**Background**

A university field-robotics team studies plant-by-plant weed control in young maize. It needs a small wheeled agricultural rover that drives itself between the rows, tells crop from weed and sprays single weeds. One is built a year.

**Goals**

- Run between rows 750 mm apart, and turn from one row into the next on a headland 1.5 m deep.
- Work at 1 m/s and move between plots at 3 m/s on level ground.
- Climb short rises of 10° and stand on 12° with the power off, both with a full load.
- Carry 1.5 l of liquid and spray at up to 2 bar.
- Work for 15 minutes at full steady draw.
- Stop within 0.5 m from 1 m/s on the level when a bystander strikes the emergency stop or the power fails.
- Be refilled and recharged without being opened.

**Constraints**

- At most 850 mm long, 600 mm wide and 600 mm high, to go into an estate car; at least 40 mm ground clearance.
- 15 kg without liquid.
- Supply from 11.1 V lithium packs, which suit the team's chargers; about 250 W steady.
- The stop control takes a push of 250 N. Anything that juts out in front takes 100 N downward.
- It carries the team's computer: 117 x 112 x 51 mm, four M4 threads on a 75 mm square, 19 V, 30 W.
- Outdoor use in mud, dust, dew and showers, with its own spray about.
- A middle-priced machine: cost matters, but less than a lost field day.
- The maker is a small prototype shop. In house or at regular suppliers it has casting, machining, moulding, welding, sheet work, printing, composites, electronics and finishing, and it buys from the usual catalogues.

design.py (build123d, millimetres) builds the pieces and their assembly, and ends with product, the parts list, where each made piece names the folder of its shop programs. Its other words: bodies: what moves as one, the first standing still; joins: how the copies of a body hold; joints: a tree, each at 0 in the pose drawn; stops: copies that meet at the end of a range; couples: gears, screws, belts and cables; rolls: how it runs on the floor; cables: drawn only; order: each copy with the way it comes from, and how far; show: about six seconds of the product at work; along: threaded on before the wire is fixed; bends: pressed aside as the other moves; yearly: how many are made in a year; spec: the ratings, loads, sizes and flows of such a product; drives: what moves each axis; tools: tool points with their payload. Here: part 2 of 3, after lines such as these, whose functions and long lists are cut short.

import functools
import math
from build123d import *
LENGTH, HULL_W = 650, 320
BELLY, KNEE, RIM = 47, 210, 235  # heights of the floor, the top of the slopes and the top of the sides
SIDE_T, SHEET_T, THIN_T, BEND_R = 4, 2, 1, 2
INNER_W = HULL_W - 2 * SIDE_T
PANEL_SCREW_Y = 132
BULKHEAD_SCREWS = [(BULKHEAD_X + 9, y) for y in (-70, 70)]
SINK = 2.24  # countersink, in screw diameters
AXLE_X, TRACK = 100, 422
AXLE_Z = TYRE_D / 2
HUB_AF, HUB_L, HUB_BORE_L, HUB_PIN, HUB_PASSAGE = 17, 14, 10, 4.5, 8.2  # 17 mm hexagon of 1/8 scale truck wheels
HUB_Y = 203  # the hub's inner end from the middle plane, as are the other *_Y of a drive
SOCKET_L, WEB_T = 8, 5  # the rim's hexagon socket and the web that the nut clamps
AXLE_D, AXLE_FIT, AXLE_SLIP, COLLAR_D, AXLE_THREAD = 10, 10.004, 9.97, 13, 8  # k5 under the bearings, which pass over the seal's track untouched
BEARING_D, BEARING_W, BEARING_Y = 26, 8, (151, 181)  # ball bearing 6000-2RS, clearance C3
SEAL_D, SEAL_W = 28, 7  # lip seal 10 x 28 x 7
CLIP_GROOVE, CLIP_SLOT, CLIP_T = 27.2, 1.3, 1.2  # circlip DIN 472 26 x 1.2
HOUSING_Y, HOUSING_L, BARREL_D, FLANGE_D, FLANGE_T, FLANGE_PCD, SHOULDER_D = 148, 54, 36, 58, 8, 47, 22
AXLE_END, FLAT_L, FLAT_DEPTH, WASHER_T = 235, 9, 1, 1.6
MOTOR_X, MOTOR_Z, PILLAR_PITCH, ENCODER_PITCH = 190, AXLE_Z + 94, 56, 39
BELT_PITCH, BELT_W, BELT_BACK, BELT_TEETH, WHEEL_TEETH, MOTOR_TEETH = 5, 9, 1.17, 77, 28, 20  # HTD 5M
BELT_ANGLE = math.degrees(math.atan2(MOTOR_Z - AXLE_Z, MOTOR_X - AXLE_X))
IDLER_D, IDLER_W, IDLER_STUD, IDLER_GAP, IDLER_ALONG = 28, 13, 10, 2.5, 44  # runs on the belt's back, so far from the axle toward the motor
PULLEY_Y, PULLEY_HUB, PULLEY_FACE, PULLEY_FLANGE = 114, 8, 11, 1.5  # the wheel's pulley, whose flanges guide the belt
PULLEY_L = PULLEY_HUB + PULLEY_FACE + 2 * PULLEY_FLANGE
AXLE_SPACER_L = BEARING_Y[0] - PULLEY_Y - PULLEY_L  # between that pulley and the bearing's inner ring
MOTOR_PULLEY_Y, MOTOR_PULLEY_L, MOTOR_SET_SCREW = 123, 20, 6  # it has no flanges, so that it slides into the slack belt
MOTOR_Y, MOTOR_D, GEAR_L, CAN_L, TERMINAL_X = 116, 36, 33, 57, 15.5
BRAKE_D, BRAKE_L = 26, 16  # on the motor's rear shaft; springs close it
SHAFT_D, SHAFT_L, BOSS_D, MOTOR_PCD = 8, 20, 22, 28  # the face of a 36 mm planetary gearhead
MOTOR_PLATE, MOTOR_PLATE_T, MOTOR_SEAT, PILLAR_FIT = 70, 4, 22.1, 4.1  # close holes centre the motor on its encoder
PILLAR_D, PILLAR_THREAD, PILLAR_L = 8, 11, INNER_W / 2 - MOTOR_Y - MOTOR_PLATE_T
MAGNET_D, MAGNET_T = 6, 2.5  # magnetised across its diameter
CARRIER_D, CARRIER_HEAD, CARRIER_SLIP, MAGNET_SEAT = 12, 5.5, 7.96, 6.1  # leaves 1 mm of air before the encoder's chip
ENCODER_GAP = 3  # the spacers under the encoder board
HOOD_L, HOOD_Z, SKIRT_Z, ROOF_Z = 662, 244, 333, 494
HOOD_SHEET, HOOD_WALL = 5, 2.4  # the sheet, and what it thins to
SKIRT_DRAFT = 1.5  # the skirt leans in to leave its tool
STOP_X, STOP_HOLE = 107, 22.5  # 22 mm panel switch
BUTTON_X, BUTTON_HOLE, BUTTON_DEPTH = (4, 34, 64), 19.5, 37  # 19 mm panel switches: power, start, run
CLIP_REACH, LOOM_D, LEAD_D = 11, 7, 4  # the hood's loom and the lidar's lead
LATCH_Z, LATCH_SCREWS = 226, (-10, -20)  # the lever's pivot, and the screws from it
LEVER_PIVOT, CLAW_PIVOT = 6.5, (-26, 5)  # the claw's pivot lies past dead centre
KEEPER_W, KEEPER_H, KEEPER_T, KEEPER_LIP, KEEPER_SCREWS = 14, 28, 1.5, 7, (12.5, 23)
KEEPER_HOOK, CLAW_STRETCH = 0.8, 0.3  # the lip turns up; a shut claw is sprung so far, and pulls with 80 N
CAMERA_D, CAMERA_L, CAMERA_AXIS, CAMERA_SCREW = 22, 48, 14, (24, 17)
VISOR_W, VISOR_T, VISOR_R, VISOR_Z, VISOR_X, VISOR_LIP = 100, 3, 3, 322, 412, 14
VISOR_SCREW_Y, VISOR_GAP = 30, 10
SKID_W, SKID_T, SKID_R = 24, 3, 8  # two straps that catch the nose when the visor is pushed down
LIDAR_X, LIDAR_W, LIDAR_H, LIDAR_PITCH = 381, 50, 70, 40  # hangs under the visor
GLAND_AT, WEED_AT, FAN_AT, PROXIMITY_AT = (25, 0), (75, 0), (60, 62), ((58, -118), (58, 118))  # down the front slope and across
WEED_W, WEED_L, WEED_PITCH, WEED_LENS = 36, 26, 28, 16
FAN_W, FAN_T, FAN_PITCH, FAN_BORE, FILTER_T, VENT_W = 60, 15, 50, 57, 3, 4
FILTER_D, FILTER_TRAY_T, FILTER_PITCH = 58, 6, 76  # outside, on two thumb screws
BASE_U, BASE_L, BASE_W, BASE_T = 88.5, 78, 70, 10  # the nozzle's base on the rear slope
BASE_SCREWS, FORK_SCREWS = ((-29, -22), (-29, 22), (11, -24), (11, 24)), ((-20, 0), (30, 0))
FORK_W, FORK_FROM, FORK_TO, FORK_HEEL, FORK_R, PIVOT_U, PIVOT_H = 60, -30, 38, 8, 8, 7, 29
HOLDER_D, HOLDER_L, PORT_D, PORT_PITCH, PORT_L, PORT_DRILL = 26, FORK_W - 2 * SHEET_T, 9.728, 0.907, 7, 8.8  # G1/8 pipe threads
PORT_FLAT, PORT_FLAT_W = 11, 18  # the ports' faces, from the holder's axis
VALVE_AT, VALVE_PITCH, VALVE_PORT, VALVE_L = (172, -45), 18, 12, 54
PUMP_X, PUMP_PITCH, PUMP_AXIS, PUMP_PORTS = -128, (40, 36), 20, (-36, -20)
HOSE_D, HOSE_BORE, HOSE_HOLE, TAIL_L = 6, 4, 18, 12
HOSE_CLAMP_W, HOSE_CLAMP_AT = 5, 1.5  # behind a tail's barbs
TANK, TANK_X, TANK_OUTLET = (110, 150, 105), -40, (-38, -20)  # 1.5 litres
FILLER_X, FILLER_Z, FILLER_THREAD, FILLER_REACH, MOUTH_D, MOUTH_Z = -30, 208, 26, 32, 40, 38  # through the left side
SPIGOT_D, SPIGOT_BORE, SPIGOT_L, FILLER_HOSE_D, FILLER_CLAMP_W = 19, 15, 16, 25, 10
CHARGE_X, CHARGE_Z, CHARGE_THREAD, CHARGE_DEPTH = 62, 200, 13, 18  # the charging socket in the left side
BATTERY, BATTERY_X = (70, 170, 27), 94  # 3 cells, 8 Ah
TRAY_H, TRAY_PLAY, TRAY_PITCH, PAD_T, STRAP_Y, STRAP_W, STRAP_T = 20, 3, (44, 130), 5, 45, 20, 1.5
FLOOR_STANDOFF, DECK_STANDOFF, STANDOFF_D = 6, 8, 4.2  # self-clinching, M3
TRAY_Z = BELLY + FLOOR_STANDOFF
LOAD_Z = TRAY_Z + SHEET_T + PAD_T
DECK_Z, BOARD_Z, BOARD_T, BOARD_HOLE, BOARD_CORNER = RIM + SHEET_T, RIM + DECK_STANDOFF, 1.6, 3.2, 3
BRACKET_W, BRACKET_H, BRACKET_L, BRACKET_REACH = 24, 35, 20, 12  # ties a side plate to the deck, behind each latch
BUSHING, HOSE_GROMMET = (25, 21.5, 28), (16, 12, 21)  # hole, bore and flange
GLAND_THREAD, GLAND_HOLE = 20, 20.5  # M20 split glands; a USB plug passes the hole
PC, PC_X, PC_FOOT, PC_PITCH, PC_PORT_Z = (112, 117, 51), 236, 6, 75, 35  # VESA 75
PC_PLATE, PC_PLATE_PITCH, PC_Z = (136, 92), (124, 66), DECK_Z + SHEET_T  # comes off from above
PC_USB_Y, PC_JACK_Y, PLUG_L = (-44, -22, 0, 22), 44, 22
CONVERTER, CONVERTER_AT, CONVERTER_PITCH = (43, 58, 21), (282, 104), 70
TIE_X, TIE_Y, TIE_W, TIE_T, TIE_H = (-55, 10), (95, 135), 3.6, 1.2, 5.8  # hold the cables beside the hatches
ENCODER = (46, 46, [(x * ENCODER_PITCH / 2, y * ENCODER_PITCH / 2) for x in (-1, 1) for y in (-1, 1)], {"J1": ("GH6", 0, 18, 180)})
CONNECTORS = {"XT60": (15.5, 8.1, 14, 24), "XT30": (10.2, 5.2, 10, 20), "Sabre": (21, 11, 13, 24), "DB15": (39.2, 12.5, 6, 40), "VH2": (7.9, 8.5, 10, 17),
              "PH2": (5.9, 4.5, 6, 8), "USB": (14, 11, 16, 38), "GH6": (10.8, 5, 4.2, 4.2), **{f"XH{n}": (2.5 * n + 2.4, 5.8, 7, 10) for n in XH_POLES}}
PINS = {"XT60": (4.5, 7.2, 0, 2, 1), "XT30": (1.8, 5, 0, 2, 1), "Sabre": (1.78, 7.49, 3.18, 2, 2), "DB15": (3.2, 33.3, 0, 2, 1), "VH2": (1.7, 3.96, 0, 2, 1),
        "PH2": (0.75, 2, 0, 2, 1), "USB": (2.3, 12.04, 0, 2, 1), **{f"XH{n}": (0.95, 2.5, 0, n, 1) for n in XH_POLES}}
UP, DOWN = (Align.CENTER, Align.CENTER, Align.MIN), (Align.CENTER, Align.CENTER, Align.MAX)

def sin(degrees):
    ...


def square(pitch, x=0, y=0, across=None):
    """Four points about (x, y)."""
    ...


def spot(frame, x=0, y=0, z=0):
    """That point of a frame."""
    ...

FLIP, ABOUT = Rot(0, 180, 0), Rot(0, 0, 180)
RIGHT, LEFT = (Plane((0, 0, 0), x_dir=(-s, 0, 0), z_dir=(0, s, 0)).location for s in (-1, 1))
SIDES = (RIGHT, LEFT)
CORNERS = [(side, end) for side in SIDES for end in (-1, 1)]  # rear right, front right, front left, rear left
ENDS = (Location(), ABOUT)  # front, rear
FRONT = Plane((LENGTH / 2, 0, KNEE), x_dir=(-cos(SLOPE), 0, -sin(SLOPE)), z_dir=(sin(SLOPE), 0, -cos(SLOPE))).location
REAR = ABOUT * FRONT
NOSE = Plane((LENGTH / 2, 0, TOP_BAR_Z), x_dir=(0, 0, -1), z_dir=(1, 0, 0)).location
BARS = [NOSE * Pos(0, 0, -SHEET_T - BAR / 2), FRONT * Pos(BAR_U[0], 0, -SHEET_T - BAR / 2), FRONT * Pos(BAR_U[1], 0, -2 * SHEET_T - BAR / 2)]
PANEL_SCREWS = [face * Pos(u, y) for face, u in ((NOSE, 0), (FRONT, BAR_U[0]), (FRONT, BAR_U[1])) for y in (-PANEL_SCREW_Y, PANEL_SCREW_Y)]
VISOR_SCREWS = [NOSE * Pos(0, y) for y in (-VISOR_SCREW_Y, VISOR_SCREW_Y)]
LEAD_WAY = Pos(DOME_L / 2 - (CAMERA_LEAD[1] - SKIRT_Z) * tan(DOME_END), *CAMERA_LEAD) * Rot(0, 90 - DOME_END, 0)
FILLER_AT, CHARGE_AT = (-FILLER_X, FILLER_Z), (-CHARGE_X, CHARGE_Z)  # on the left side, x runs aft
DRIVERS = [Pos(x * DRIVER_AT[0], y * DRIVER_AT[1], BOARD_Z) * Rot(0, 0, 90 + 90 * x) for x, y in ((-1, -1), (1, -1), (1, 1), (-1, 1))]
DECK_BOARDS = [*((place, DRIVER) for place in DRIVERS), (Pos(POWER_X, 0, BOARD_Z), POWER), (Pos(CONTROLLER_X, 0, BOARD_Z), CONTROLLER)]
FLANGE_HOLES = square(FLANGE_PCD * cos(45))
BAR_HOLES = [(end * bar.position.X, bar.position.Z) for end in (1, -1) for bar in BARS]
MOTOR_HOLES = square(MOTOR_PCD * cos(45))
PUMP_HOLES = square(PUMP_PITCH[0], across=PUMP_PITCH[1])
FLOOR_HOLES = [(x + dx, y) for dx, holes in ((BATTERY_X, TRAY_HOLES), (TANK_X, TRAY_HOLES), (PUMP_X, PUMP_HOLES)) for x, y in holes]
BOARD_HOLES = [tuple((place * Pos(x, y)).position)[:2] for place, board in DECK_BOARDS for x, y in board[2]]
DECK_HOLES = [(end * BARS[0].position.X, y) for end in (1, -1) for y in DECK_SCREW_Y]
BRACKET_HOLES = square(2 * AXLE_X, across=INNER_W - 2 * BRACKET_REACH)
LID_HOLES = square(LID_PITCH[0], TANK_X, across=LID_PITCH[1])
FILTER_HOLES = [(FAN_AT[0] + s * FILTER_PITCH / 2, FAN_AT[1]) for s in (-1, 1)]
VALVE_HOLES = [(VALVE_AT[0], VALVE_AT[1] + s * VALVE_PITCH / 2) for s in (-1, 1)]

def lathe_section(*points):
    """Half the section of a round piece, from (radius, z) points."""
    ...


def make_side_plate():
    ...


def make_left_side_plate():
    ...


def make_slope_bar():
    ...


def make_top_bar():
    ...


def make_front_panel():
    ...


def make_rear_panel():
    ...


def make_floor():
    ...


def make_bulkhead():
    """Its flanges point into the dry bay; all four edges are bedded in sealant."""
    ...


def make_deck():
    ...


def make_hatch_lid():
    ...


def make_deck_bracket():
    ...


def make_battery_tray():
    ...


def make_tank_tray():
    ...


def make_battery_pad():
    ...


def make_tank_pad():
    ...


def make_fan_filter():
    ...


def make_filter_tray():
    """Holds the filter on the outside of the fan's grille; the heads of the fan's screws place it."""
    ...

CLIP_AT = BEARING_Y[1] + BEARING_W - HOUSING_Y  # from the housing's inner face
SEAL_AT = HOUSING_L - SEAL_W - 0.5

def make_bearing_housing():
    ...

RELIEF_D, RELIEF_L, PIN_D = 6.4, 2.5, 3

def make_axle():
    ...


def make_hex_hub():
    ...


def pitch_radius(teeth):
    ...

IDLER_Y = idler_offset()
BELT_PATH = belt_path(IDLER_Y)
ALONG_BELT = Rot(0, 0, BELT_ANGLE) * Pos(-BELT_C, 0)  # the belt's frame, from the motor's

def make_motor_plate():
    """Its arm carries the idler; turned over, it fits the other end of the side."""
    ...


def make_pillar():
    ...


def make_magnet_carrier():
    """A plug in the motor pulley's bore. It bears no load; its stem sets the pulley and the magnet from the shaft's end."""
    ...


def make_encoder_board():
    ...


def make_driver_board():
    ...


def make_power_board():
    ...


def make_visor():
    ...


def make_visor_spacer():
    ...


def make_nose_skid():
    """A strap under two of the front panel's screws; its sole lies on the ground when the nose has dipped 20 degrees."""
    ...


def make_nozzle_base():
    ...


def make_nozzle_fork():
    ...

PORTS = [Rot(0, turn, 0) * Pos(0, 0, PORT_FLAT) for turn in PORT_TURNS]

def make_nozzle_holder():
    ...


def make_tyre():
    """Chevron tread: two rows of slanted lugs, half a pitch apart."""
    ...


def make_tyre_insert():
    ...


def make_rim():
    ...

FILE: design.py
# ================================================================ Bought: drive

def inner_ring(bore, shoulder, width):
    with BuildPart() as ring:
        Cylinder(shoulder / 2, width, align=UP)
        Hole(bore / 2)
    return ring.part


def outer_ring(d, shoulder, width):
    """With the balls and both seals."""
    with BuildPart() as ring:
        Cylinder(d / 2, width, align=UP)
        chamfer(ring.edges().filter_by(GeomType.CIRCLE), 0.3)
        Hole(shoulder / 2 + 0.3)
    return ring.part


def make_circlip():
    with BuildPart() as ring:
        with BuildSketch():
            Circle(CLIP_GROOVE / 2)
            with Locations((0, -0.5)):
                Circle(CLIP_GROOVE / 2 - 2.3, mode=Mode.SUBTRACT)
            with Locations((-4.7, -10), (4.7, -10)):
                Circle(2.2)
                Circle(1, mode=Mode.SUBTRACT)  # for the pliers
            Rectangle(5.3, CLIP_GROOVE, align=(Align.CENTER, Align.MAX), mode=Mode.SUBTRACT)
        extrude(amount=CLIP_T)
    return ring.part


def make_lip_seal():
    r, out = AXLE_SLIP / 2, SEAL_D / 2
    with BuildPart() as seal:
        revolve(lathe_section((out - 0.5, 0), (out, 0.7), (out, SEAL_W - 0.7), (out - 0.5, SEAL_W), (out - 2, SEAL_W), (out - 2, 2), (r + 2.2, 2), (r + 2.5, 6.5),
                              (r + 1.6, 6.5), (r, 5), (r + 1.4, 1.4), (r, 0.7), (r, 0.3), (r + 1.5, 0)), Axis.Z)
    return seal.part


def make_spring_pin():
    with BuildPart() as pin:
        Cylinder(PIN_D / 2, 16)
        chamfer(pin.edges().filter_by(GeomType.CIRCLE), 0.3)
        Hole(0.9)
        with Locations((0, -PIN_D / 2)):
            Box(0.36, PIN_D, 16, mode=Mode.SUBTRACT)
    return pin.part


def tip_radius(teeth):
    return pitch_radius(teeth) - 0.57


def toothed(teeth):
    """The section of an HTD 5M pulley, with a groove at +x."""
    with BuildSketch() as groove:
        Polygon((-2.16, -1.53), (0.3, -1.63), (0.3, 1.63), (-2.16, 1.53), align=None)
        fillet(groove.vertices().sort_by(Axis.X)[:2], 1.48)
    with BuildSketch() as section:
        Circle(tip_radius(teeth))
        with PolarLocations(tip_radius(teeth), teeth):
            add(groove.sketch, mode=Mode.SUBTRACT)
    return section.sketch


def set_screw_holes(z):
    return [Rot(0, 0, turn) * Pos(0, 0, z) * Rot(0, 90, 0) for turn in (0, 90)]


def make_wheel_pulley():
    with BuildPart() as wheel:
        extrude(Pos(0, 0, PULLEY_HUB + PULLEY_FLANGE) * toothed(WHEEL_TEETH), amount=PULLEY_FACE)
        with Locations((0, 0, PULLEY_HUB), (0, 0, PULLEY_L - PULLEY_FLANGE)):
            Cylinder(round(tip_radius(WHEEL_TEETH) + 2), PULLEY_FLANGE, align=UP)
        Cylinder(AXLE_D / 2 + 4.5, PULLEY_HUB, align=UP)
        Hole(AXLE_D / 2)
        with Locations(*set_screw_holes(PULLEY_HUB / 2)):
            Cylinder(2, AXLE_D + 5, align=UP, mode=Mode.SUBTRACT)  # M4
    return wheel.part


def make_motor_pulley():
    """Its set screws lie sunk in two of its grooves."""
    with BuildPart() as wheel:
        extrude(toothed(MOTOR_TEETH), amount=MOTOR_PULLEY_L)
        Hole(SHAFT_D / 2)
        with Locations(*set_screw_holes(MOTOR_SET_SCREW)):
            Cylinder(2, pitch_radius(MOTOR_TEETH), align=UP, mode=Mode.SUBTRACT)  # M4
    return wheel.part


def on_belt(s, h):
    """The point s along the belt from where it meets the wheel's pulley, and h outside the pitch line."""
    s %= BELT_TEETH * BELT_PITCH
    for middle, r, heading, wrap, run in BELT_PATH:
        if s <= wrap + run:
            heading, on = heading - min(s, wrap) / r, max(s - wrap, 0)
            return middle.X - (r + h) * math.sin(heading) + on * math.cos(heading), middle.Y + (r + h) * math.cos(heading) + on * math.sin(heading)
        s -= wrap + run


BELT_MEETS = [sum(wrap + run for *_, wrap, run in BELT_PATH[:k]) for k in range(3)]  # along the belt, where it meets each wheel
BELT_START = (BELT_PATH[0][2] + math.radians(90 + BELT_ANGLE)) * pitch_radius(WHEEL_TEETH) % BELT_PITCH  # puts a tooth in the wheel pulley's groove at +x
MOTOR_TURN = 90 + BELT_ANGLE + math.degrees(BELT_PATH[2][2] - (BELT_START - BELT_MEETS[2]) % BELT_PITCH / pitch_radius(MOTOR_TEETH))


def make_belt():
    tooth = [(-1.7, -0.57), (-1.2, -1.9), (-0.55, -2.5), (0.55, -2.5), (1.2, -1.9), (1.7, -0.57)]
    arcs = [[on_belt(s + wrap * part, BELT_BACK) for part in (0, 0.5, 1)] for s, (*_, wrap, _) in zip(BELT_MEETS, BELT_PATH)]
    with BuildPart() as belt:
        with BuildSketch():
            with BuildLine():
                for k, arc in enumerate(arcs):
                    Line(arcs[k - 1][-1], arc[0])
                    ThreePointArc(*arc)
            make_face()
            Polygon(*[on_belt(BELT_START + k * BELT_PITCH + s, h) for k in range(BELT_TEETH) for s, h in tooth][::-1], align=None, mode=Mode.SUBTRACT)
        extrude(amount=BELT_W / 2, both=True)
    return belt.part


def make_idler_stud():
    with BuildPart() as stud:
        with BuildSketch():
            RegularPolygon(6.5, 6, major_radius=False)
        extrude(amount=IDLER_GAP - 0.2)
        Cylinder(IDLER_STUD / 2, IDLER_GAP + IDLER_W + 1.2, align=UP)
        with Locations((0, 0, IDLER_GAP + IDLER_W + 0.2)):
            Cylinder(6.5, 1, align=UP)
        Cylinder(2.5, 11, align=UP, mode=Mode.SUBTRACT)  # M5
    return stud.part


def make_idler_roller():
    """With its two ball bearings."""
    with BuildPart() as roller:
        with Locations((0, 0, IDLER_GAP)):
            Cylinder(IDLER_D / 2, IDLER_W, align=UP)
        chamfer(roller.edges().filter_by(GeomType.CIRCLE), 0.5)
        Hole(IDLER_STUD / 2 + 0.05)
    return roller.part


def make_gearhead():
    with BuildPart() as head:
        Cylinder(MOTOR_D / 2, GEAR_L, align=DOWN)
        chamfer(head.edges().filter_by(GeomType.CIRCLE), 0.4)
        Cylinder(BOSS_D / 2, 2.5, align=UP)
        with Locations(*MOTOR_HOLES):
            Hole(1.5, 7)  # M3
        Cylinder(SHAFT_D / 2 + 0.1, 14, mode=Mode.SUBTRACT)
    return head.part


def make_motor():
    with BuildPart() as motor:
        with Locations((0, 0, -GEAR_L)):
            Cylinder(MOTOR_D / 2 - 0.1, CAN_L, align=DOWN)
        fillet(motor.edges().sort_by(Axis.Z)[0], 1)
        with Locations((0, 0, -GEAR_L - 14)):
            Cylinder(MOTOR_D / 2 + 0.4, 34, align=DOWN)  # flux ring
        with Locations((0, 0, -GEAR_L - CAN_L)):
            with Locations((-TERMINAL_X, 0), (TERMINAL_X, 0)):
                Box(0.5, 3.2, 6, align=DOWN)  # terminals
    return motor.part


def make_brake():
    with BuildPart() as brake:
        with Locations((0, 0, -GEAR_L - CAN_L)):
            Cylinder(BRAKE_D / 2, BRAKE_L, align=DOWN)
        chamfer(brake.edges().sort_by(Axis.Z)[0], 1)
    return brake.part


def make_motor_shaft():
    with BuildPart() as shaft:
        with Locations((0, 0, SHAFT_L)):
            Cylinder(SHAFT_D / 2, SHAFT_L + 7, align=DOWN)
        chamfer(shaft.edges().sort_by(Axis.Z)[-1], 0.4)
        with Locations((SHAFT_D / 2 - FLAT_DEPTH + 1, 0, SHAFT_L)):
            Box(2, SHAFT_D, 15, align=DOWN, mode=Mode.SUBTRACT)
    return shaft.part


# ================================================================ Bought: latches and switches

def make_latch_base():
    with BuildPart() as base:
        with Locations((0, -13)):
            Box(13, 32, 1.2, align=UP)
        with BuildSketch(Plane.YZ.offset(5.5), Plane.YZ.offset(-6.5)):  # ears
            with Locations((0, LEVER_PIVOT)):
                Circle(2.3)
                Rectangle(4.6, LEVER_PIVOT, align=(Align.CENTER, Align.MAX))
        extrude(amount=1)
        with Locations((0, 0, LEVER_PIVOT)):
            Cylinder(1.25, 17.4, rotation=(0, 90, 0))  # rivet
        with Locations(*[(0, y) for y in LATCH_SCREWS]):
            Cylinder(3.2, 4.5, align=UP)
            Hole(1.5)  # M3, from inside the hull
    return base.part


def make_latch_lever():
    with BuildPart() as lever:
        with BuildSketch(Plane.YZ):
            with BuildLine():
                Polyline((0, LEVER_PIVOT + 3.5), (-36, LEVER_PIVOT + 3.5), (-36, 5), (-28, 0), (-22, 0), (0, LEVER_PIVOT - 3.5))
                ThreePointArc((0, LEVER_PIVOT - 3.5), (3.5, LEVER_PIVOT), (0, LEVER_PIVOT + 3.5))
            make_face()
            for at, r in (((0, LEVER_PIVOT), 1.3), (CLAW_PIVOT, 1.05)):
                with Locations(at):
                    Circle(r, mode=Mode.SUBTRACT)
        extrude(amount=8, both=True)
        with Locations((0, 0, LEVER_PIVOT + 2.5)):
            Box(13.6, 80, 12, align=DOWN, mode=Mode.SUBTRACT)
        with Locations((0, 4, LEVER_PIVOT)):
            Box(13.6, 10, 10, mode=Mode.SUBTRACT)
    return lever.part


def make_latch_claw():
    """A strip that hooks behind the keeper's lip, on two bowed spring wires."""
    tip, out = HOOD_Z + 1 + KEEPER_T + 4 * sin(SKIRT_DRAFT) - CLAW_STRETCH - LATCH_Z, LEVER_PIVOT + 5
    hook, (y, z) = tip + KEEPER_HOOK + 2 * CLAW_STRETCH, CLAW_PIVOT
    with BuildPart() as claw:
        with BuildSketch(Plane.YZ) as strip:
            Polygon((y + 6, out - 0.7), (hook, out - 0.7), (hook, 5.2), (tip, 4.8), (tip, 3.4), (hook + 1.4, 3.4), (hook + 1.4, out + 0.7), (y + 6, out + 0.7), align=None)
            fillet(strip.vertices().group_by(Axis.X)[-1].sort_by(Axis.Y)[-1], 2)
        extrude(amount=6.5, both=True)
        for s in (-1, 1):
            with BuildLine() as wire:
                FilletPolyline((s * 6.9, y, z), (s * 12.5, y, z), (s * 12.5, -2, out), (s * 5, 4, out), radius=2.5)
            with BuildSketch(Plane((s * 6.9, y, z), z_dir=(1, 0, 0))):
                Circle(1)
            sweep(path=wire.line)
    return claw.part


def make_keeper():
    with BuildPart() as keeper:
        with Locations((0, 1 + KEEPER_H / 2)):
            Box(KEEPER_W, KEEPER_H, KEEPER_T, align=UP)
        fillet(keeper.edges().filter_by(Axis.Z).group_by(Axis.Y)[-1], 2)
        with Locations((0, 1 + KEEPER_T / 2)):
            Box(KEEPER_W, KEEPER_T, KEEPER_LIP, align=UP)
        with Locations((0, 1 + KEEPER_T + KEEPER_HOOK / 2, KEEPER_LIP)):
            Box(KEEPER_W, KEEPER_HOOK, KEEPER_T, align=DOWN)
        with Locations(*[(0, y) for y in KEEPER_SCREWS]):
            Hole(1.6)
    return keeper.part


def make_stop_body():
    with BuildPart() as body:
        Cylinder(14.75, 18, align=UP)
        fillet(body.edges().sort_by(Axis.Z)[-1], 1)
        Cylinder(11, 13, align=DOWN)
        with Locations((0, 0, 18)):
            Hole(13.1, 8)
    return body.part


def make_stop_head():
    with BuildPart() as head:
        with BuildSketch(Plane.XZ):
            with BuildLine():
                Polyline((0, 37), (0, 15), (13, 15), (13, 24), (15, 25), (15, 28), (20, 30.5), (20, 32.5))
                RadiusArc((20, 32.5), (0, 37), -47)
            make_face()
        revolve(axis=Axis.Z)
    return head.part


def make_stop_contacts():
    with BuildPart() as block:
        with BuildSketch(Plane.XY.offset(-13)):
            RectangleRounded(29.5, 29.5, 2)
        extrude(amount=-6)
        with Locations((0, 0, -19)):
            Box(20, 38, 28, align=DOWN)  # two contacts, side by side
        with Locations(*[(x, y, -39) for x, y in square(10, across=38)]):
            Box(4.5, 12, 4.5, mode=Mode.SUBTRACT)  # wire entries
        with Locations(*[(x, y, -47) for x, y in square(10, across=28)]):
            Cylinder(3, 3, mode=Mode.SUBTRACT)  # terminal screws
    return block.part


def make_button_body():
    with BuildPart() as body:
        Cone(11.5, 10, 2.5, align=UP)
        Cylinder(9.5, 16, align=DOWN)
        Cylinder(8.5, BUTTON_DEPTH - 7, align=DOWN)
        with Locations((-4.75, 0, 7 - BUTTON_DEPTH), (4.75, 0, 7 - BUTTON_DEPTH)):
            Box(0.5, 2.8, 7, align=DOWN)  # tabs
        with Locations((0, 0, 2.5)):
            Hole(8.1, 5)
    return body.part


def make_button_cap():
    with BuildPart() as cap:
        with BuildSketch(Plane.XZ):
            with BuildLine():
                Polyline((0, 6.5), (0, 0), (8, 0), (8, 3.5))
                RadiusArc((8, 3.5), (0, 6.5), -12.2)
            make_face()
        revolve(axis=Axis.Z)
    return cap.part


# ================================================================ Bought: sensors and electrics

def make_row_camera():
    with BuildPart() as camera:
        with Locations(Pos(4, 0, CAMERA_AXIS) * Rot(0, 90, 0)):
            Cylinder(CAMERA_D / 2, CAMERA_L, align=UP)
        fillet(camera.edges().sort_by(Axis.X)[0], 4)
        with Locations(Pos(4 + CAMERA_L, 0, CAMERA_AXIS) * Rot(0, 90, 0)):
            CounterBoreHole(4, CAMERA_D / 2 - 1.5, 3, 5)  # lens hood
        with Locations((CAMERA_SCREW[0], 0)):
            Box(14, 10, 5, align=UP)
        with BuildSketch():  # foot
            with Locations((CAMERA_SCREW[0], 0)):
                SlotCenterToCenter(2 * CAMERA_SCREW[1], 12, rotation=90)
            with Locations(*[(CAMERA_SCREW[0], s * CAMERA_SCREW[1]) for s in (-1, 1)]):
                Circle(1.6, mode=Mode.SUBTRACT)
        extrude(amount=2.5)
    return camera.part


def make_lidar():
    """Stands on its base; it is fitted upside down."""
    with BuildPart() as lidar:
        with BuildSketch():
            RectangleRounded(LIDAR_W, LIDAR_W, 4)
        extrude(amount=36)
        with Locations((0, 0, 36)):
            Cylinder(23, 5, align=UP)
            Cone(22, 19, LIDAR_H - 42, align=UP)  # scan window
        with Locations((0, 0, LIDAR_H - 6)):
            Cylinder(20, 6, align=UP)
        fillet(lidar.edges().sort_by(Axis.Z)[-1], 2)
        with Locations(*[Pos(x, y) * FLIP for x, y in square(LIDAR_PITCH)]):
            Hole(1.5, 6)  # M3
        with Locations(*[Pos(-20, s * LIDAR_W / 2, 26) * Rot(-90 * s, 0, 0) for s in (-1, 1)]):
            Cylinder(2, 0.8, align=UP)  # case screws
    return lidar.part


def make_weed_camera():
    with BuildPart() as camera:
        with BuildSketch():
            RectangleRounded(WEED_W, WEED_W, 3)
        extrude(amount=-WEED_L)
        Cylinder(WEED_LENS / 2, 8, align=UP)
        with Locations((0, 0, 8)):
            Hole(WEED_LENS / 2 - 2, 1.5)
        with Locations(*square(WEED_PITCH)):
            Hole(1.5, 6)  # M3
    return camera.part


def make_proximity_sensor():
    with BuildPart() as sensor:
        with Locations((0, 0, 8)):
            Cylinder(9, 45, align=DOWN)
        chamfer(sensor.edges().filter_by(GeomType.CIRCLE), 0.8)
        with Locations((0, -3.8, 8), (0, 3.8, 8)):
            Hole(3, 1)  # sender and receiver
    return sensor.part


def make_computer():
    with BuildPart() as computer:
        with BuildSketch(Plane.XY.offset(PC_FOOT)):
            RectangleRounded(*PC[:2], 5)
        extrude(amount=PC[2])
        fillet(computer.edges().group_by(Axis.Z)[-1], 2)
        with Locations(*square(PC_PITCH)):
            Cylinder(6, PC_FOOT, align=UP)
            Cylinder(2, PC_FOOT + 2, align=UP, mode=Mode.SUBTRACT)  # M4
        with Locations(*[(-PC[0] / 2, y, PC_PORT_Z) for y in PC_USB_Y]):
            Box(18, 12, 4.5, mode=Mode.SUBTRACT)  # USB A sockets
        with Locations((-PC[0] / 2, PC_JACK_Y, PC_PORT_Z)):
            Cylinder(2.75, 18, rotation=(0, 90, 0), mode=Mode.SUBTRACT)  # 5.5 mm jack
        with Locations((0, 0, PC_FOOT + PC[2] / 2)):
            with GridLocations(7, PC[1], 11, 2):
                Box(3, 4, 30, mode=Mode.SUBTRACT)  # vents
    return computer.part


def make_usb_plug():
    with BuildPart() as plug:
        with BuildSketch(Plane.YZ):
            RectangleRounded(16, 8, 2)
        extrude(amount=-PLUG_L)
        Box(18, 12, 4.54)  # its shell is gripped by the socket's springs
    return plug.part


def make_jack_plug():
    with BuildPart() as plug:
        with Locations(Rot(0, 90, 0)):
            Cylinder(5, PLUG_L, align=DOWN)
            Cylinder(2.77, 9, align=UP)
    return plug.part


def make_converter():
    with BuildPart() as case:
        Box(*CONVERTER, align=UP)
        with Locations((0, 0, CONVERTER[2])):
            with GridLocations(5, 0, 7, 1):
                Box(2, 24, 8, mode=Mode.SUBTRACT)  # fins
        with BuildSketch():
            SlotCenterToCenter(CONVERTER_PITCH, 10, rotation=90)
            with GridLocations(0, CONVERTER_PITCH, 1, 2):
                Circle(1.7, mode=Mode.SUBTRACT)
        extrude(amount=2)
    return case.part


def make_battery():
    with BuildPart() as pack:
        Box(*BATTERY, align=UP)
        fillet(pack.edges().filter_by(Axis.Z), 4)
    return pack.part


def connector(kind):
    """A keyed socket with its plug in."""
    length, width, socket, height = CONNECTORS[kind]
    with BuildPart() as pair:
        Box(length, width, socket, align=UP)
        chamfer(pair.edges().filter_by(Axis.Z).group_by(Axis.X)[0], width / 6)
        if height > socket:
            Box(length - 1.2, width - 1.2, height, align=UP)
        if kind in PINS:
            hole, *grid = PINS[kind]
            with GridLocations(*grid):
                Cylinder(hole / 2 - 0.15, BOARD_T + 1.2, align=DOWN)
    return pair.part


def make_fan_frame():
    with BuildPart() as frame:
        with BuildSketch():
            RectangleRounded(FAN_W, FAN_W, 4)
            Circle(FAN_BORE / 2, mode=Mode.SUBTRACT)
            with Locations(*square(FAN_PITCH)):
                Circle(2.15, mode=Mode.SUBTRACT)
        extrude(amount=FAN_T)
        with BuildSketch():  # the motor's base and its struts
            Circle(14.5)
            with PolarLocations(21.5, 3, 90):
                Rectangle(15, 3.8)
        extrude(amount=2.4)
        Cylinder(1.5, 10, align=UP)
    return frame.part


def make_fan_rotor():
    with BuildPart() as rotor:
        with Locations((0, 0, 2.6)):
            Cylinder(14.5, FAN_T - 4, align=UP)
        with Locations((0, 0, 8.3)):
            with PolarLocations(20, 7):
                Box(13.5, 14, 0.9, rotation=(40, 0, 0))
        Cylinder(1.55, 10.1, align=UP, mode=Mode.SUBTRACT)
    return rotor.part


def make_hose_grommet():
    hole, bore, flange = HOSE_GROMMET
    with BuildPart() as ring:
        with Locations((0, 0, 1), (0, 0, -SHEET_T - 1)):
            Cylinder(flange / 2, 2)
        fillet(ring.edges().filter_by(GeomType.CIRCLE), 0.8)
        Cylinder(hole / 2, SHEET_T, align=DOWN)
        Hole(bore / 2)
    return ring.part


def make_deck_bushing():
    hole, bore, flange = (d / 2 for d in BUSHING)
    catch = -SHEET_T - 0.1
    with BuildPart() as bushing:
        revolve(lathe_section((bore, 0.8), (bore + 0.8, 1.6), (flange - 0.6, 1.6), (flange, 0), (hole - 0.1, 0), (hole - 0.1, catch), (hole + 0.5, catch),
                              (hole - 0.5, -6), (bore + 0.5, -6), (bore + 0.5, 0)), Axis.Z)
        with PolarLocations(hole, 8):
            Box(4, 1.5, 6, align=DOWN, mode=Mode.SUBTRACT)  # slits between its fingers
    return bushing.part


def make_gland():
    """Its two halves close round a lead that has its plug on, and grip it."""
    r = GLAND_THREAD / 2
    with BuildPart() as gland:
        with BuildSketch():
            RegularPolygon(12, 6, major_radius=False)
        extrude(amount=5)
        revolve(lathe_section((0, -9), (r, -9), (r, 9), (r - 3, 12), (0, 12)), Axis.Z)
        Hole(LEAD_D / 2 + 0.2)
    return gland.part


def make_charge_socket():
    """With its cap screwed on."""
    r = CHARGE_THREAD / 2
    with BuildPart() as socket:
        revolve(lathe_section((0, -CHARGE_DEPTH), (r - 1.5, -CHARGE_DEPTH), (r - 1.5, -10), (r, -10), (r, 0),
                              (9.5, 0), (9.5, 2), (r, 2), (r, 3), (9, 3), (9, 12), (8, 13), (0, 13)), Axis.Z)
    return socket.part


def p_clip(bore):
    r = bore / 2
    with BuildPart() as clip:
        with BuildSketch(Plane.XZ):
            with Locations((-CLIP_REACH, r + 1.2)):
                Circle(r + 1.2)
            Polygon((-CLIP_REACH, 0), (5, 0), (5, 2.4), (-CLIP_REACH, 2.4), align=None)
            with Locations((-CLIP_REACH, r + 1.2)):
                Circle(r, mode=Mode.SUBTRACT)
        extrude(amount=5, both=True)
        Hole(2.2)
    return clip.part


def make_cable_tie():
    """Closed round the cables and the strip of deck between two slots."""
    with BuildSketch() as inside:
        with Locations((TIE_Y[0], -SHEET_T)):
            Rectangle(TIE_Y[1] - TIE_Y[0], SHEET_T + TIE_H, align=Align.MIN)
    with BuildPart() as tie:
        with BuildSketch(Plane.YZ):
            add(offset(inside.sketch, TIE_T, mode=Mode.PRIVATE))
            add(inside.sketch, mode=Mode.SUBTRACT)
        extrude(amount=TIE_W / 2, both=True)
        with Locations((0, TIE_Y[1] - 15, TIE_H)):
            Box(6.2, 6.4, 4.6, align=UP)  # head
    return tie.part


def strap(load):
    """Hook-and-loop webbing round a tray and its load."""
    wide, half, top = load[0] / 2 + TRAY_PLAY + SHEET_T, load[0] / 2, LOAD_Z - TRAY_Z + load[2]
    with BuildSketch() as inside:
        Polygon((-wide, 0), (wide, 0), (wide, TRAY_H), (half, top), (-half, top), (-wide, TRAY_H), align=None)
    with BuildPart() as band:
        with BuildSketch(Plane.XZ):
            add(offset(inside.sketch, STRAP_T, mode=Mode.PRIVATE))
            add(inside.sketch, mode=Mode.SUBTRACT)
        extrude(amount=STRAP_W / 2, both=True)
    return band.part


# ================================================================ Bought: sprayer

def hose_tail(length=TAIL_L):
    """Half the section of a tail for 4 mm hose."""
    return [(0, 0), (2, 0), (2, length - 7), (2.4, length - 7), (1.9, length - 3.5), (2.4, length - 3.5), (1.9, length), (0, length)]


def make_tank():
    length, width, height = TANK
    with BuildPart() as tank:
        Box(*TANK, align=UP)
        fillet(tank.edges().filter_by(Axis.Z), 12)
        with Locations((FILLER_X - TANK_X, 0, height)):
            Cylinder(SPIGOT_D / 2, SPIGOT_L, align=UP)
            Cylinder(SPIGOT_BORE / 2, 2 * SPIGOT_L, mode=Mode.SUBTRACT)
        with BuildSketch(Plane.XY.offset(2)):
            RectangleRounded(length - 4, width - 4, 10)
        extrude(amount=height - 4, mode=Mode.SUBTRACT)
        with Locations(TANK_OUTLET):
            with Locations((0, 0, height)):
                add(revolve(lathe_section(*hose_tail()), Axis.Z, mode=Mode.PRIVATE))
                Cylinder(3, height - 6, align=DOWN)  # dip tube
            with Locations((0, 0, 5)):
                Cylinder(7, 16, align=UP)  # strainer
                Cylinder(1.25, height + 12, align=UP, mode=Mode.SUBTRACT)
    return tank.part


def make_filler_neck():
    """An elbow through the side, with its mouth up; what is spilt runs down outside the hull."""
    thread_l, cup, bend = SIDE_T + 8, MOUTH_Z - 22, 15
    with BuildLine() as path:
        FilletPolyline((0, 0, 0), (0, 0, FILLER_REACH), (0, cup, FILLER_REACH), radius=bend)
    with BuildPart() as neck:
        with BuildSketch():
            Circle(SPIGOT_D / 2 + 1)
            Circle(SPIGOT_BORE / 2, mode=Mode.SUBTRACT)
        sweep(path=path.line)
        bore, spigot, thread = SPIGOT_BORE / 2, SPIGOT_D / 2, FILLER_THREAD / 2
        revolve(lathe_section((bore, -thread_l - SPIGOT_L), (spigot - 0.5, -thread_l - SPIGOT_L), (spigot, 1 - thread_l - SPIGOT_L), (spigot, -thread_l),
                              (thread, -thread_l), (thread, 0), (thread + 5, 0), (thread + 5, 3), (bore, 3)), Axis.Z)
        mouth = lathe_section((bore, cup), (spigot + 1, cup), (MOUTH_D / 2, MOUTH_Z - 12), (MOUTH_D / 2, MOUTH_Z), (MOUTH_D / 2 - 2.5, MOUTH_Z), (MOUTH_D / 2 - 2.5, MOUTH_Z - 11))
        with Locations(Pos(0, 0, FILLER_REACH) * Rot(-90, 0, 0)):
            add(revolve(mouth, Axis.Z, mode=Mode.PRIVATE))
    return neck.part


def make_tank_cap():
    with BuildPart() as cap:
        Cylinder(MOUTH_D / 2 + 3, 14, align=UP)
        with PolarLocations(MOUTH_D / 2 + 3.5, 18):
            Cylinder(1.2, 14, align=UP, mode=Mode.SUBTRACT)
        Cylinder(MOUTH_D / 2, 12, align=UP, mode=Mode.SUBTRACT)
        Hole(0.5)  # vent
    return cap.part


def make_pump():
    with BuildPart() as pump:
        with BuildSketch():
            RectangleRounded(PUMP_PITCH[0] + 8, PUMP_PITCH[1] + 10, 4)
        extrude(amount=2)
        Box(20, PUMP_PITCH[1], 9, align=UP)
        with Locations(Pos(0, -10, PUMP_AXIS) * Rot(90, 0, 0)):
            Cylinder(16, 35, align=UP)  # diaphragm head
            Cylinder(14, 70, align=DOWN)  # motor
        with Locations(*[(0, y, PUMP_AXIS + 15) for y in PUMP_PORTS]):
            add(revolve(lathe_section(*hose_tail(TAIL_L + 1)), Axis.Z, mode=Mode.PRIVATE))
            Cylinder(1.25, 26, mode=Mode.SUBTRACT)
        with Locations((-8, 62, PUMP_AXIS), (8, 62, PUMP_AXIS)):
            Box(0.5, 4, 2.8)  # terminals
        with Locations(*PUMP_HOLES):
            Hole(1.7)
    return pump.part


def make_valve():
    with BuildPart() as valve:
        Box(22, VALVE_L - 2 * TAIL_L, 18, align=UP)
        with Locations((0, 0, 18)):
            Cylinder(10, 24, align=UP)  # coil
        with Locations((-4, 0, 42), (4, 0, 42)):
            Box(0.5, 2.8, 5, align=UP)  # terminals
        with Locations(*[Pos(0, s * (VALVE_L / 2 - TAIL_L), VALVE_PORT) * Rot(-90 * s, 0, 0) for s in (-1, 1)]):
            add(revolve(lathe_section(*hose_tail()), Axis.Z, mode=Mode.PRIVATE))
        with Locations((0, 0, VALVE_PORT)):
            Cylinder(1.25, VALVE_L, rotation=(90, 0, 0), mode=Mode.SUBTRACT)
        with GridLocations(0, VALVE_PITCH, 1, 2):
            Cylinder(2, 9, align=UP, mode=Mode.SUBTRACT)  # M4
    return valve.part


def hose_clamp(d, width):
    """Spring band; pliers on its two tabs open it."""
    bore = d / 2 - 0.1
    with BuildPart() as clamp:
        with BuildSketch():
            Circle(bore + 0.6)
            with PolarLocations(bore + 2, 2, -25, 100):
                Rectangle(4, 0.6)
            Circle(bore, mode=Mode.SUBTRACT)
        extrude(amount=width)
    return clamp.part


def hose(*points, d=HOSE_D, bore=HOSE_BORE, bend=3 * HOSE_D):
    with BuildPart() as tube:
        with BuildLine() as path:
            FilletPolyline(*points, radius=bend)
        with BuildSketch(Plane(points[0], z_dir=Vector(points[1]) - Vector(points[0]))):
            Circle(d / 2)
            Circle(bore / 2, mode=Mode.SUBTRACT)
        sweep(path=path.line)
    return tube.part


def make_filler_hose():
    """A moulded elbow."""
    return hose((FILLER_X, 0, LOAD_Z + TANK[2] + 1), (FILLER_X, 0, FILLER_Z), (FILLER_X, INNER_W / 2 - 9, FILLER_Z), d=FILLER_HOSE_D, bore=SPIGOT_D, bend=FILLER_HOSE_D)


def make_suction_hose():
    tank, pump, top = (TANK_X + TANK_OUTLET[0], TANK_OUTLET[1]), (PUMP_X, PUMP_PORTS[0]), LOAD_Z + TANK[2]
    return hose((*tank, top + 1), (*tank, top + 34), (*pump, top + 34), (*pump, TRAY_Z + PUMP_AXIS + 17))


def make_pressure_hose():
    x, y, z = spot(REAR, VALVE_AT[0], VALVE_AT[1] + VALVE_L / 2 - TAIL_L + 1, -SHEET_T - VALVE_PORT)
    pump, head = (PUMP_X, PUMP_PORTS[1]), TRAY_Z + PUMP_AXIS + 17
    return hose((*pump, head), (*pump, head + 34), (x, PUMP_PORTS[1], z), (x, y, z))


def make_nozzle_hose():
    u, port, loop = BASE_U + PIVOT_U, -SHEET_T - VALVE_PORT, VALVE_AT[1] - VALVE_L / 2 - 22
    return hose(*(spot(REAR, *p) for p in ((VALVE_AT[0], VALVE_AT[1] - VALVE_L / 2 + TAIL_L - 1, port), (VALVE_AT[0], loop, port), (u, loop, -34), (u, 0, -34),
                                          (u, 0, BASE_T + PIVOT_H - PORT_FLAT - 5.5))))


def pipe_fitting(across, top):
    """A hexagon on a 1/8 inch taper thread, with that half section above it."""
    with BuildPart() as fitting:
        with BuildSketch(Plane.XY.offset(0.5)):
            RegularPolygon(across / 2, 6, major_radius=False)
        extrude(amount=4)
        revolve(lathe_section((0, -PORT_L + 1), (PORT_D / 2 - 0.6, -PORT_L + 1), (PORT_D / 2, -PORT_L + 1.6), (PORT_D / 2, 4.5), *[(r, z + 4.5) for r, z in top]), Axis.Z)
        Hole(1.25)
    return fitting.part


def make_hose_tail():
    return pipe_fitting(11, hose_tail()[1:])


def make_nozzle():
    with BuildPart() as nozzle:
        add(pipe_fitting(14, [(9, 0), (9, 6), (6, 8), (4, 12), (0, 12)]))
        with Locations((0, 0, 16.5)):
            Box(1.2, 10, 4, mode=Mode.SUBTRACT)  # spreads the fan across the row
    return nozzle.part


# ================================================================ Bought: fasteners

def screw(standard, d, length):
    """The head bears on z = 0, or lies flush with it if countersunk."""
    r, tip = d / 2, [(0, -length), (0.39 * d, -length), (d / 2, 0.12 * d - length)]
    head, key = {"ISO10642": ([(r, (1 - SINK) * r), (SINK * r, 0), (0, 0)], 0.64 * d),
                 "ISO7380": ([(r, 0), (0.95 * d, 0), (0.95 * d, 0.08 * d)], 0.64 * d),
                 "ISO4762": ([(r, 0), (0.75 * d + 0.5, 0), (0.75 * d + 0.5, 0.9 * d), (0.65 * d + 0.5, d), (0, d)], 0.8 * d),
                 "ISO4026": ([(r, 0), (0, 0)], d / 2),
                 "TAPPING": ([(r, 0), (0.95 * d, 0), (0.95 * d, 0.45 * d), (0.62 * d, 0.83 * d), (0, 0.83 * d)], 0.6 * d)}[standard]
    with BuildPart() as bolt:
        with BuildSketch(Plane.XZ):
            with BuildLine():
                Polyline(*tip, *head)
                if standard == "ISO7380":
                    RadiusArc(head[-1], (0.39 * d, 0.55 * d), -d)
                    head = [(0.39 * d, 0.55 * d), (0, 0.55 * d)]
                    Line(*head)
                Line(head[-1], tip[0])
            make_face()
        revolve(axis=Axis.Z)
        with BuildSketch(Plane.XY.offset(head[-1][1])):
            RegularPolygon(key / 2, 6, major_radius=False)
        extrude(amount=-0.4 * d, mode=Mode.SUBTRACT)
    return bolt.part


def nut(d, across, height, collar=0):
    """Stands on z = 0; the collar holds a nylon insert."""
    with BuildPart() as hexagon:
        with BuildSketch():
            RegularPolygon(across / 2, 6, major_radius=False)
        extrude(amount=height)
        Cone(across / 2 + 1.7 * height, across / 2, height, align=UP, mode=Mode.INTERSECT)
        if collar:
            Cylinder(0.46 * across, height + collar, align=UP)
        Hole(d / 2)
    return hexagon.part


def make_thumb_screw():
    with BuildPart() as knob:
        revolve(lathe_section((0, -10), (1.2, -10), (1.5, -9.7), (1.5, 0), (3, 0), (3, 5), (6, 5), (6, 7.5), (0, 7.5)), Axis.Z)
        with PolarLocations(6.2, 24):
            Cylinder(0.5, 7.5, align=UP, mode=Mode.SUBTRACT)  # knurl
    return knob.part


def make_clinch_nut():
    with BuildPart() as body:
        Cylinder(3.15, 1.5, align=UP)
        Cylinder(STANDOFF_D / 2, 0.9, align=DOWN)
        Hole(1.5)  # M3
    return body.part


def sleeve(d, bore, length):
    with BuildPart() as tube:
        Cylinder(d / 2, length, align=UP)
        if bore:
            Hole(bore / 2)
    return tube.part


# ================================================================ Places

def each(frames, points, z=0, turn=Location()):
    """Those points in each of those frames."""
    return [frame * Pos(x, y, z) * turn for frame in frames for x, y in points]


def moved(frames, by):
    return [frame * by for frame in frames]


HERE, RADIAL = [Location()], Rot(0, 90, 0)
OUTSIDE, INSIDE = HULL_W / 2, INNER_W / 2
AXLES = [side * Pos(end * AXLE_X, AXLE_Z) for side, end in CORNERS]
MOTORS = [side * Pos(end * MOTOR_X, MOTOR_Z) for side, end in CORNERS]
WHEELS = [axle * Rot(0, 0, 90 - 90 * end) for axle, (_, end) in zip(AXLES, CORNERS)]  # turned with their pulleys

SHAFTS = [motor * Rot(0, 0, 90 + end * (MOTOR_TURN - 90)) for motor, (_, end) in zip(MOTORS, CORNERS)]
TYRES = [Pos((axle * Pos(0, 0, TRACK / 2)).position) * RIGHT for axle in AXLES]  # all chevrons point forward
BELTS = [axle * Pos(0, 0, PULLEY_Y + PULLEY_L - PULLEY_FLANGE - PULLEY_FACE / 2) * Rot(0, 90 - 90 * end, BELT_ANGLE) for axle, (_, end) in zip(AXLES, CORNERS)]
ENCODERS = moved(MOTORS, Pos(0, 0, INSIDE - ENCODER_GAP) * FLIP)
MOTOR_PLATES = [motor * Pos(0, 0, MOTOR_Y + MOTOR_PLATE_T * (end < 0)) * Rot(0, 90 - 90 * end, 0) for motor, (_, end) in zip(MOTORS, CORNERS)]
IDLER_AT = (ALONG_BELT * Pos(IDLER_ALONG, IDLER_Y)).position
IDLERS = [motor * Pos(end * IDLER_AT.X, IDLER_AT.Y, MOTOR_Y + MOTOR_PLATE_T) for motor, (_, end) in zip(MOTORS, CORNERS)]
CARRIERS = moved(SHAFTS, Pos(0, 0, MOTOR_PULLEY_Y + MOTOR_PULLEY_L))
LATCHES = [side * Pos(end * AXLE_X, LATCH_Z, OUTSIDE) for side, end in CORNERS]
BRACKETS = [side * Pos(end * AXLE_X, RIM, INSIDE) for side, end in CORNERS]
STOP, BUTTONS = Pos(STOP_X, 0, ROOF_Z), [Pos(x, 0, ROOF_Z) for x in BUTTON_X]
BASE = REAR * Pos(BASE_U, 0)
HOLDER = BASE * Pos(PIVOT_U, 0, BASE_T + PIVOT_H)
VALVE = REAR * Pos(*VALVE_AT, -SHEET_T) * FLIP
FAN = FRONT * Pos(*FAN_AT, -SHEET_T - FAN_T)
FILLER, CHARGE = (LEFT * Pos(*at, OUTSIDE) for at in (FILLER_AT, CHARGE_AT))
MOUTH = FILLER * Pos(0, MOUTH_Z, FILLER_REACH) * Rot(-90, 0, 0)
LEAD_CLIP = NOSE * Pos(0, CLIP_REACH, VISOR_GAP + VISOR_T) * Rot(0, 0, 90)
WEED = FRONT * Pos(*WEED_AT, -SHEET_T)
PROXIMITY = each([FRONT], PROXIMITY_AT)
LIDAR = Pos(LIDAR_X, 0, VISOR_Z - VISOR_T) * Rot(180, 0, 0)
PUMP, TRAYS = Pos(PUMP_X, 0, TRAY_Z), [Pos(x, 0, TRAY_Z) for x in (BATTERY_X, TANK_X)]
TAILS = [Pos(TANK_X + TANK_OUTLET[0], TANK_OUTLET[1], LOAD_Z + TANK[2]), *each([PUMP], [(0, y) for y in PUMP_PORTS], PUMP_AXIS + 16),
         *(VALVE * Pos(0, s * (VALVE_L / 2 - TAIL_L), VALVE_PORT) * Rot(-90 * s, 0, 0) for s in (1, -1)), HOLDER * PORTS[1] * Pos(0, 0, 4.5)]  # along the flow
UNDER_SWITCHES = Pos(0, 0, -HOOD_WALL - SHEET_T) * FLIP
USB_PLUGS = [Pos(PC_X - PC[0] / 2, y, PC_Z + PC_PORT_Z) for y in PC_USB_Y]
JACK_PLUG = Pos(PC_X - PC[0] / 2, PC_JACK_Y, PC_Z + PC_PORT_Z)
BOARDS = [*((place, ENCODER) for place in ENCODERS), *DECK_BOARDS]
BOARD_NAMES = [*(f"{name} board-{k}" for name in ("Encoder", "Driver") for k in range(1, 5)), "Power board-1", "Controller board-1"]
SOCKETS = {kind: [(name, place * Pos(x, y, BOARD_T) * Rot(0, 0, turn)) for name, (place, layout) in zip(BOARD_NAMES, BOARDS)
                  for what, x, y, turn in layout[3].values() if what == kind] for kind in CONNECTORS}


def put(piece, places):
    return [place * piece for place in places]


def set_screws(shafts, d, y, length):
    """Two in each pulley: the first on the shaft's flat."""
    return put(screw("ISO4026", 4, length), [shaft * Rot(0, 0, turn) * Pos(d / 2 - flat + length, 0, y) * RADIAL for shaft in shafts for turn, flat in ((0, FLAT_DEPTH), (90, 0))])


def plugged(kind):
    return put(connector(kind), [place for _, place in SOCKETS[kind]])


if __name__ == "__main__":
    assembly = Compound(children=[
        # hull
        RIGHT * Pos(0, 0, OUTSIDE) * make_side_plate(),  # Side plate-1
        LEFT * Pos(0, 0, OUTSIDE) * make_left_side_plate(),  # Left side plate-1
        *put(make_top_bar(), moved(ENDS, BARS[0])),  # Top bar
        *put(make_slope_bar(), [end * bar for end in ENDS for bar in BARS[1:]]),  # Slope bar
        *put(screw("ISO10642", 4, 16), each(SIDES, BAR_HOLES, OUTSIDE)),  # Bar screw
        ENDS[0] * make_front_panel(),  # Front panel-1
        ENDS[1] * make_rear_panel(),  # Rear panel-1
        Location() * make_floor(),  # Floor-1
        *put(screw("ISO7380", 4, 12), [hole * Pos(0, 0, SKID_T * (k > 1)) for k, hole in enumerate(PANEL_SCREWS)] + [ABOUT * hole for hole in PANEL_SCREWS]),  # Panel screw
        Location() * make_bulkhead(),  # Bulkhead-1
        *put(make_clinch_nut(), each(HERE, BULKHEAD_SCREWS, BELLY + SHEET_T + THIN_T) + each(HERE, BULKHEAD_SCREWS, RIM - THIN_T, FLIP)),  # Bulkhead nut
        *put(screw("ISO7380", 3, 6), each(HERE, BULKHEAD_SCREWS, BELLY, FLIP) + each(HERE, BULKHEAD_SCREWS, DECK_Z)),  # Bulkhead screw
        Pos(0, 0, RIM) * make_deck(),  # Deck-1
        Pos(TANK_X, 0, DECK_Z) * make_hatch_lid(),  # Hatch lid-1
        *put(screw("ISO7380", 3, 6), each(HERE, LID_HOLES, DECK_Z + THIN_T)),  # Lid screw
        *put(screw("ISO7380", 4, 12), each(HERE, DECK_HOLES, DECK_Z)),  # Deck screw
        *put(make_deck_bracket(), BRACKETS),  # Deck bracket
        *put(make_clinch_nut(), moved(BRACKETS, Pos(0, -SHEET_T, -BRACKET_REACH) * Rot(90, 0, 0))),  # Bracket nut
        *put(screw("ISO7380", 3, 6), each(HERE, BRACKET_HOLES, DECK_Z)),  # Bracket screw
        # axles and wheels
        *put(make_bearing_housing(), moved(AXLES, Pos(0, 0, HOUSING_Y))),  # Bearing housing
        *put(screw("ISO10642", 4, 12), each(AXLES, FLANGE_HOLES, OUTSIDE)),  # Housing screw
        *put(outer_ring(BEARING_D, 15.1, BEARING_W), [axle * Pos(0, 0, y) for axle in AXLES for y in BEARING_Y]),  # Bearing outer ring
        *put(inner_ring(AXLE_D, 15.1, BEARING_W), [axle * Pos(0, 0, y) for axle in AXLES for y in BEARING_Y]),  # Bearing inner ring
        *put(make_circlip(), moved(AXLES, Pos(0, 0, HOUSING_Y + CLIP_AT + 0.05))),  # Circlip
        *put(make_lip_seal(), moved(AXLES, Pos(0, 0, HOUSING_Y + SEAL_AT + SEAL_W) * FLIP)),  # Lip seal
        *put(make_axle(), moved(WHEELS, Pos(0, 0, PULLEY_Y))),  # Axle
        *put(make_hex_hub(), moved(AXLES, Pos(0, 0, HUB_Y))),  # Hex hub
        *put(make_spring_pin(), moved(AXLES, Pos(0, 0, HUB_Y + HUB_PIN) * Rot(90, 0, 0))),  # Hub pin
        *put(make_rim(), moved(AXLES, Pos(0, 0, TRACK / 2))),  # Rim
        *put(make_tyre(), TYRES),  # Tyre
        *put(make_tyre_insert(), TYRES),  # Tyre insert
        *put(sleeve(16, 8.4, WASHER_T), moved(AXLES, Pos(0, 0, HUB_Y + HUB_L + WEB_T))),  # Wheel washer
        *put(nut(8, 13, 6.8, collar=2.4), moved(AXLES, Pos(0, 0, HUB_Y + HUB_L + WEB_T + WASHER_T))),  # Wheel nut
        # motors, belts and encoders
        *put(make_pillar(), each(MOTORS, square(PILLAR_PITCH), INSIDE - PILLAR_L)),  # Pillar
        *put(screw("ISO10642", 4, 12), each(MOTORS, square(PILLAR_PITCH), OUTSIDE)),  # Pillar screw
        *put(make_motor_plate(), MOTOR_PLATES),  # Motor plate
        *put(screw("ISO4762", 4, 12), each(MOTORS, square(PILLAR_PITCH), MOTOR_Y, FLIP)),  # Motor plate screw
        *put(make_gearhead(), moved(MOTORS, Pos(0, 0, MOTOR_Y))),  # Gearhead
        *put(make_motor(), moved(MOTORS, Pos(0, 0, MOTOR_Y))),  # Motor
        *put(make_brake(), moved(MOTORS, Pos(0, 0, MOTOR_Y))),  # Brake
        *put(make_motor_shaft(), moved(SHAFTS, Pos(0, 0, MOTOR_Y))),  # Motor shaft
        *put(screw("ISO7380", 3, 10), each(MOTORS, MOTOR_HOLES, MOTOR_Y + MOTOR_PLATE_T)),  # Gearhead screw
        *put(make_motor_pulley(), moved(SHAFTS, Pos(0, 0, MOTOR_PULLEY_Y))),  # Motor pulley
        *set_screws(SHAFTS, SHAFT_D, MOTOR_PULLEY_Y + MOTOR_SET_SCREW, 8),  # Motor set screw
        *put(sleeve(14, AXLE_D + 0.2, AXLE_SPACER_L), moved(AXLES, Pos(0, 0, PULLEY_Y + PULLEY_L))),  # Axle spacer
        *put(make_wheel_pulley(), moved(WHEELS, Pos(0, 0, PULLEY_Y))),  # Wheel pulley
        *set_screws(WHEELS, AXLE_D, PULLEY_Y + PULLEY_HUB / 2, 5),  # Axle set screw
        *put(make_belt(), BELTS),  # Belt
        *put(make_idler_stud(), IDLERS),  # Idler stud
        *put(make_idler_roller(), IDLERS),  # Idler roller
        *put(screw("ISO7380", 5, 12), moved(IDLERS, Pos(0, 0, -MOTOR_PLATE_T) * FLIP)),  # Idler screw
        *put(make_magnet_carrier(), CARRIERS),  # Magnet carrier
        *put(sleeve(MAGNET_D, 0, MAGNET_T), moved(CARRIERS, Pos(0, 0, CARRIER_HEAD - MAGNET_T))),  # Magnet
        *put(make_encoder_board(), ENCODERS),  # Encoder board
        *put(screw("ISO10642", 3, 16), each(MOTORS, ENCODER[2], OUTSIDE)),  # Encoder screw
        *put(sleeve(6, 3.2, ENCODER_GAP), each(MOTORS, ENCODER[2], INSIDE, FLIP)),  # Encoder spacer
        *put(nut(3, 5.5, 2.4, collar=1.6), each(ENCODERS, ENCODER[2], BOARD_T)),  # Encoder nut
        # battery and sprayer
        *put(sleeve(STANDOFF_D, 3, FLOOR_STANDOFF), each(HERE, FLOOR_HOLES, BELLY)),  # Floor standoff
        *put(screw("ISO7380", 3, 6), each(HERE, FLOOR_HOLES, TRAY_Z + SHEET_T)),  # Floor screw
        TRAYS[0] * make_battery_tray(),  # Battery tray-1
        TRAYS[1] * make_tank_tray(),  # Tank tray-1
        TRAYS[0] * Pos(0, 0, SHEET_T) * make_battery_pad(),  # Battery pad-1
        TRAYS[1] * Pos(0, 0, SHEET_T) * make_tank_pad(),  # Tank pad-1
        Pos(BATTERY_X, 0, LOAD_Z) * make_battery(),  # Battery-1
        Pos(TANK_X, 0, LOAD_Z) * make_tank(),  # Tank-1
        FILLER * make_filler_neck(),  # Filler neck-1
        FILLER * Pos(0, 0, -SIDE_T) * FLIP * nut(FILLER_THREAD, 32, 6),  # Filler nut-1
        MOUTH * Pos(0, 0, -12) * make_tank_cap(),  # Tank cap-1
        Location() * make_filler_hose(),  # Filler hose-1
        *put(hose_clamp(FILLER_HOSE_D, FILLER_CLAMP_W), [Pos(FILLER_X, 0, LOAD_Z + TANK[2] + 3), FILLER * Pos(0, 0, -SIDE_T - 11) * FLIP]),  # Filler clamp
        CHARGE * make_charge_socket(),  # Charge socket-1
        CHARGE * Pos(0, 0, -SIDE_T) * FLIP * nut(CHARGE_THREAD, 17, 4),  # Charge socket nut-1
        *put(strap(BATTERY), each(TRAYS[:1], [(0, -STRAP_Y), (0, STRAP_Y)])),  # Battery strap
        *put(strap(TANK), each(TRAYS[1:], [(0, -STRAP_Y), (0, STRAP_Y)])),  # Tank strap
        PUMP * make_pump(),  # Pump-1
        VALVE * make_valve(),  # Valve-1
        *put(screw("ISO7380", 4, 10), each([REAR], VALVE_HOLES)),  # Valve screw
        BASE * Pos(PIVOT_U, 0) * make_hose_grommet(),  # Hose grommet-1
        BASE * make_nozzle_base(),  # Nozzle base-1
        *put(screw("ISO7380", 4, 10), each([BASE], BASE_SCREWS, -SHEET_T, FLIP)),  # Base screw
        BASE * Pos(0, 0, BASE_T) * make_nozzle_fork(),  # Nozzle fork-1
        *put(screw("ISO7380", 4, 10), each([BASE], FORK_SCREWS, BASE_T + SHEET_T)),  # Fork screw
        HOLDER * make_nozzle_holder(),  # Nozzle holder-1
        *put(screw("ISO7380", 4, 12), [HOLDER * Rot(turn, 0, 0) * Pos(0, 0, FORK_W / 2) for turn in (-90, 90)]),  # Holder screw
        HOLDER * PORTS[0] * make_nozzle(),  # Nozzle-1
        HOLDER * PORTS[1] * make_hose_tail(),  # Hose tail-1
        Location() * make_suction_hose(),  # Suction hose-1
        Location() * make_pressure_hose(),  # Pressure hose-1
        Location() * make_nozzle_hose(),  # Nozzle hose-1
        *put(hose_clamp(HOSE_D, HOSE_CLAMP_W), moved(TAILS, Pos(0, 0, HOSE_CLAMP_AT))),  # Hose clamp
        # sensors and fan at the front
        *put(make_nose_skid(), [Pos(0, y) for y in (-PANEL_SCREW_Y, PANEL_SCREW_Y)]),  # Nose skid
        NOSE * make_visor_spacer(),  # Visor spacer-1
        Location() * make_visor(),  # Visor-1
        *put(screw("ISO7380", 4, 25), moved(VISOR_SCREWS, Pos(0, 0, VISOR_GAP + VISOR_T))),  # Visor screw
        LIDAR * make_lidar(),  # Lidar-1
        *put(screw("ISO7380", 3, 8), each(HERE, square(LIDAR_PITCH, LIDAR_X), VISOR_Z)),  # Lidar screw
        LEAD_CLIP * p_clip(LEAD_D),  # Lead clip-1
        LEAD_CLIP * Pos(0, 0, 2.4) * screw("ISO7380", 4, 12),  # Lead clip screw-1
        *put(make_gland(), [FRONT * Pos(GLAND_AT), LEAD_WAY]),  # Gland
        *put(nut(GLAND_THREAD, 24, 5), [FRONT * Pos(*GLAND_AT, -SHEET_T) * FLIP, LEAD_WAY * Pos(0, 0, -HOOD_WALL) * FLIP]),  # Gland nut
        WEED * make_weed_camera(),  # Weed camera-1
        *put(screw("ISO7380", 3, 6), each([WEED], square(WEED_PITCH), SHEET_T)),  # Weed camera screw
        *put(make_proximity_sensor(), PROXIMITY),  # Proximity sensor
        *put(nut(18, 24, 4), PROXIMITY + moved(PROXIMITY, Pos(0, 0, -SHEET_T) * FLIP)),  # Sensor nut
        FRONT * Pos(*FAN_AT, FILTER_TRAY_T) * FLIP * make_filter_tray(),  # Filter tray-1
        FRONT * Pos(FAN_AT) * make_fan_filter(),  # Fan filter-1
        *put(make_thumb_screw(), each([FRONT], FILTER_HOLES, FILTER_TRAY_T)),  # Filter screw
        *put(make_clinch_nut(), each([FRONT], FILTER_HOLES, -SHEET_T, FLIP)),  # Filter nut
        FAN * make_fan_frame(),  # Fan frame-1
        FAN * make_fan_rotor(),  # Fan rotor-1
        *put(screw("ISO7380", 4, 25), each([FRONT], square(FAN_PITCH, *FAN_AT))),  # Fan screw
        *put(nut(4, 7, 3.2, collar=1.8), each([FAN], square(FAN_PITCH), 0, FLIP)),  # Fan nut
        # on the deck
        *put(sleeve(STANDOFF_D, 3, DECK_STANDOFF), each(HERE, BOARD_HOLES, RIM)),  # Deck standoff
        *put(make_driver_board(), DRIVERS),  # Driver board
        DECK_BOARDS[4][0] * make_power_board(),  # Power board-1
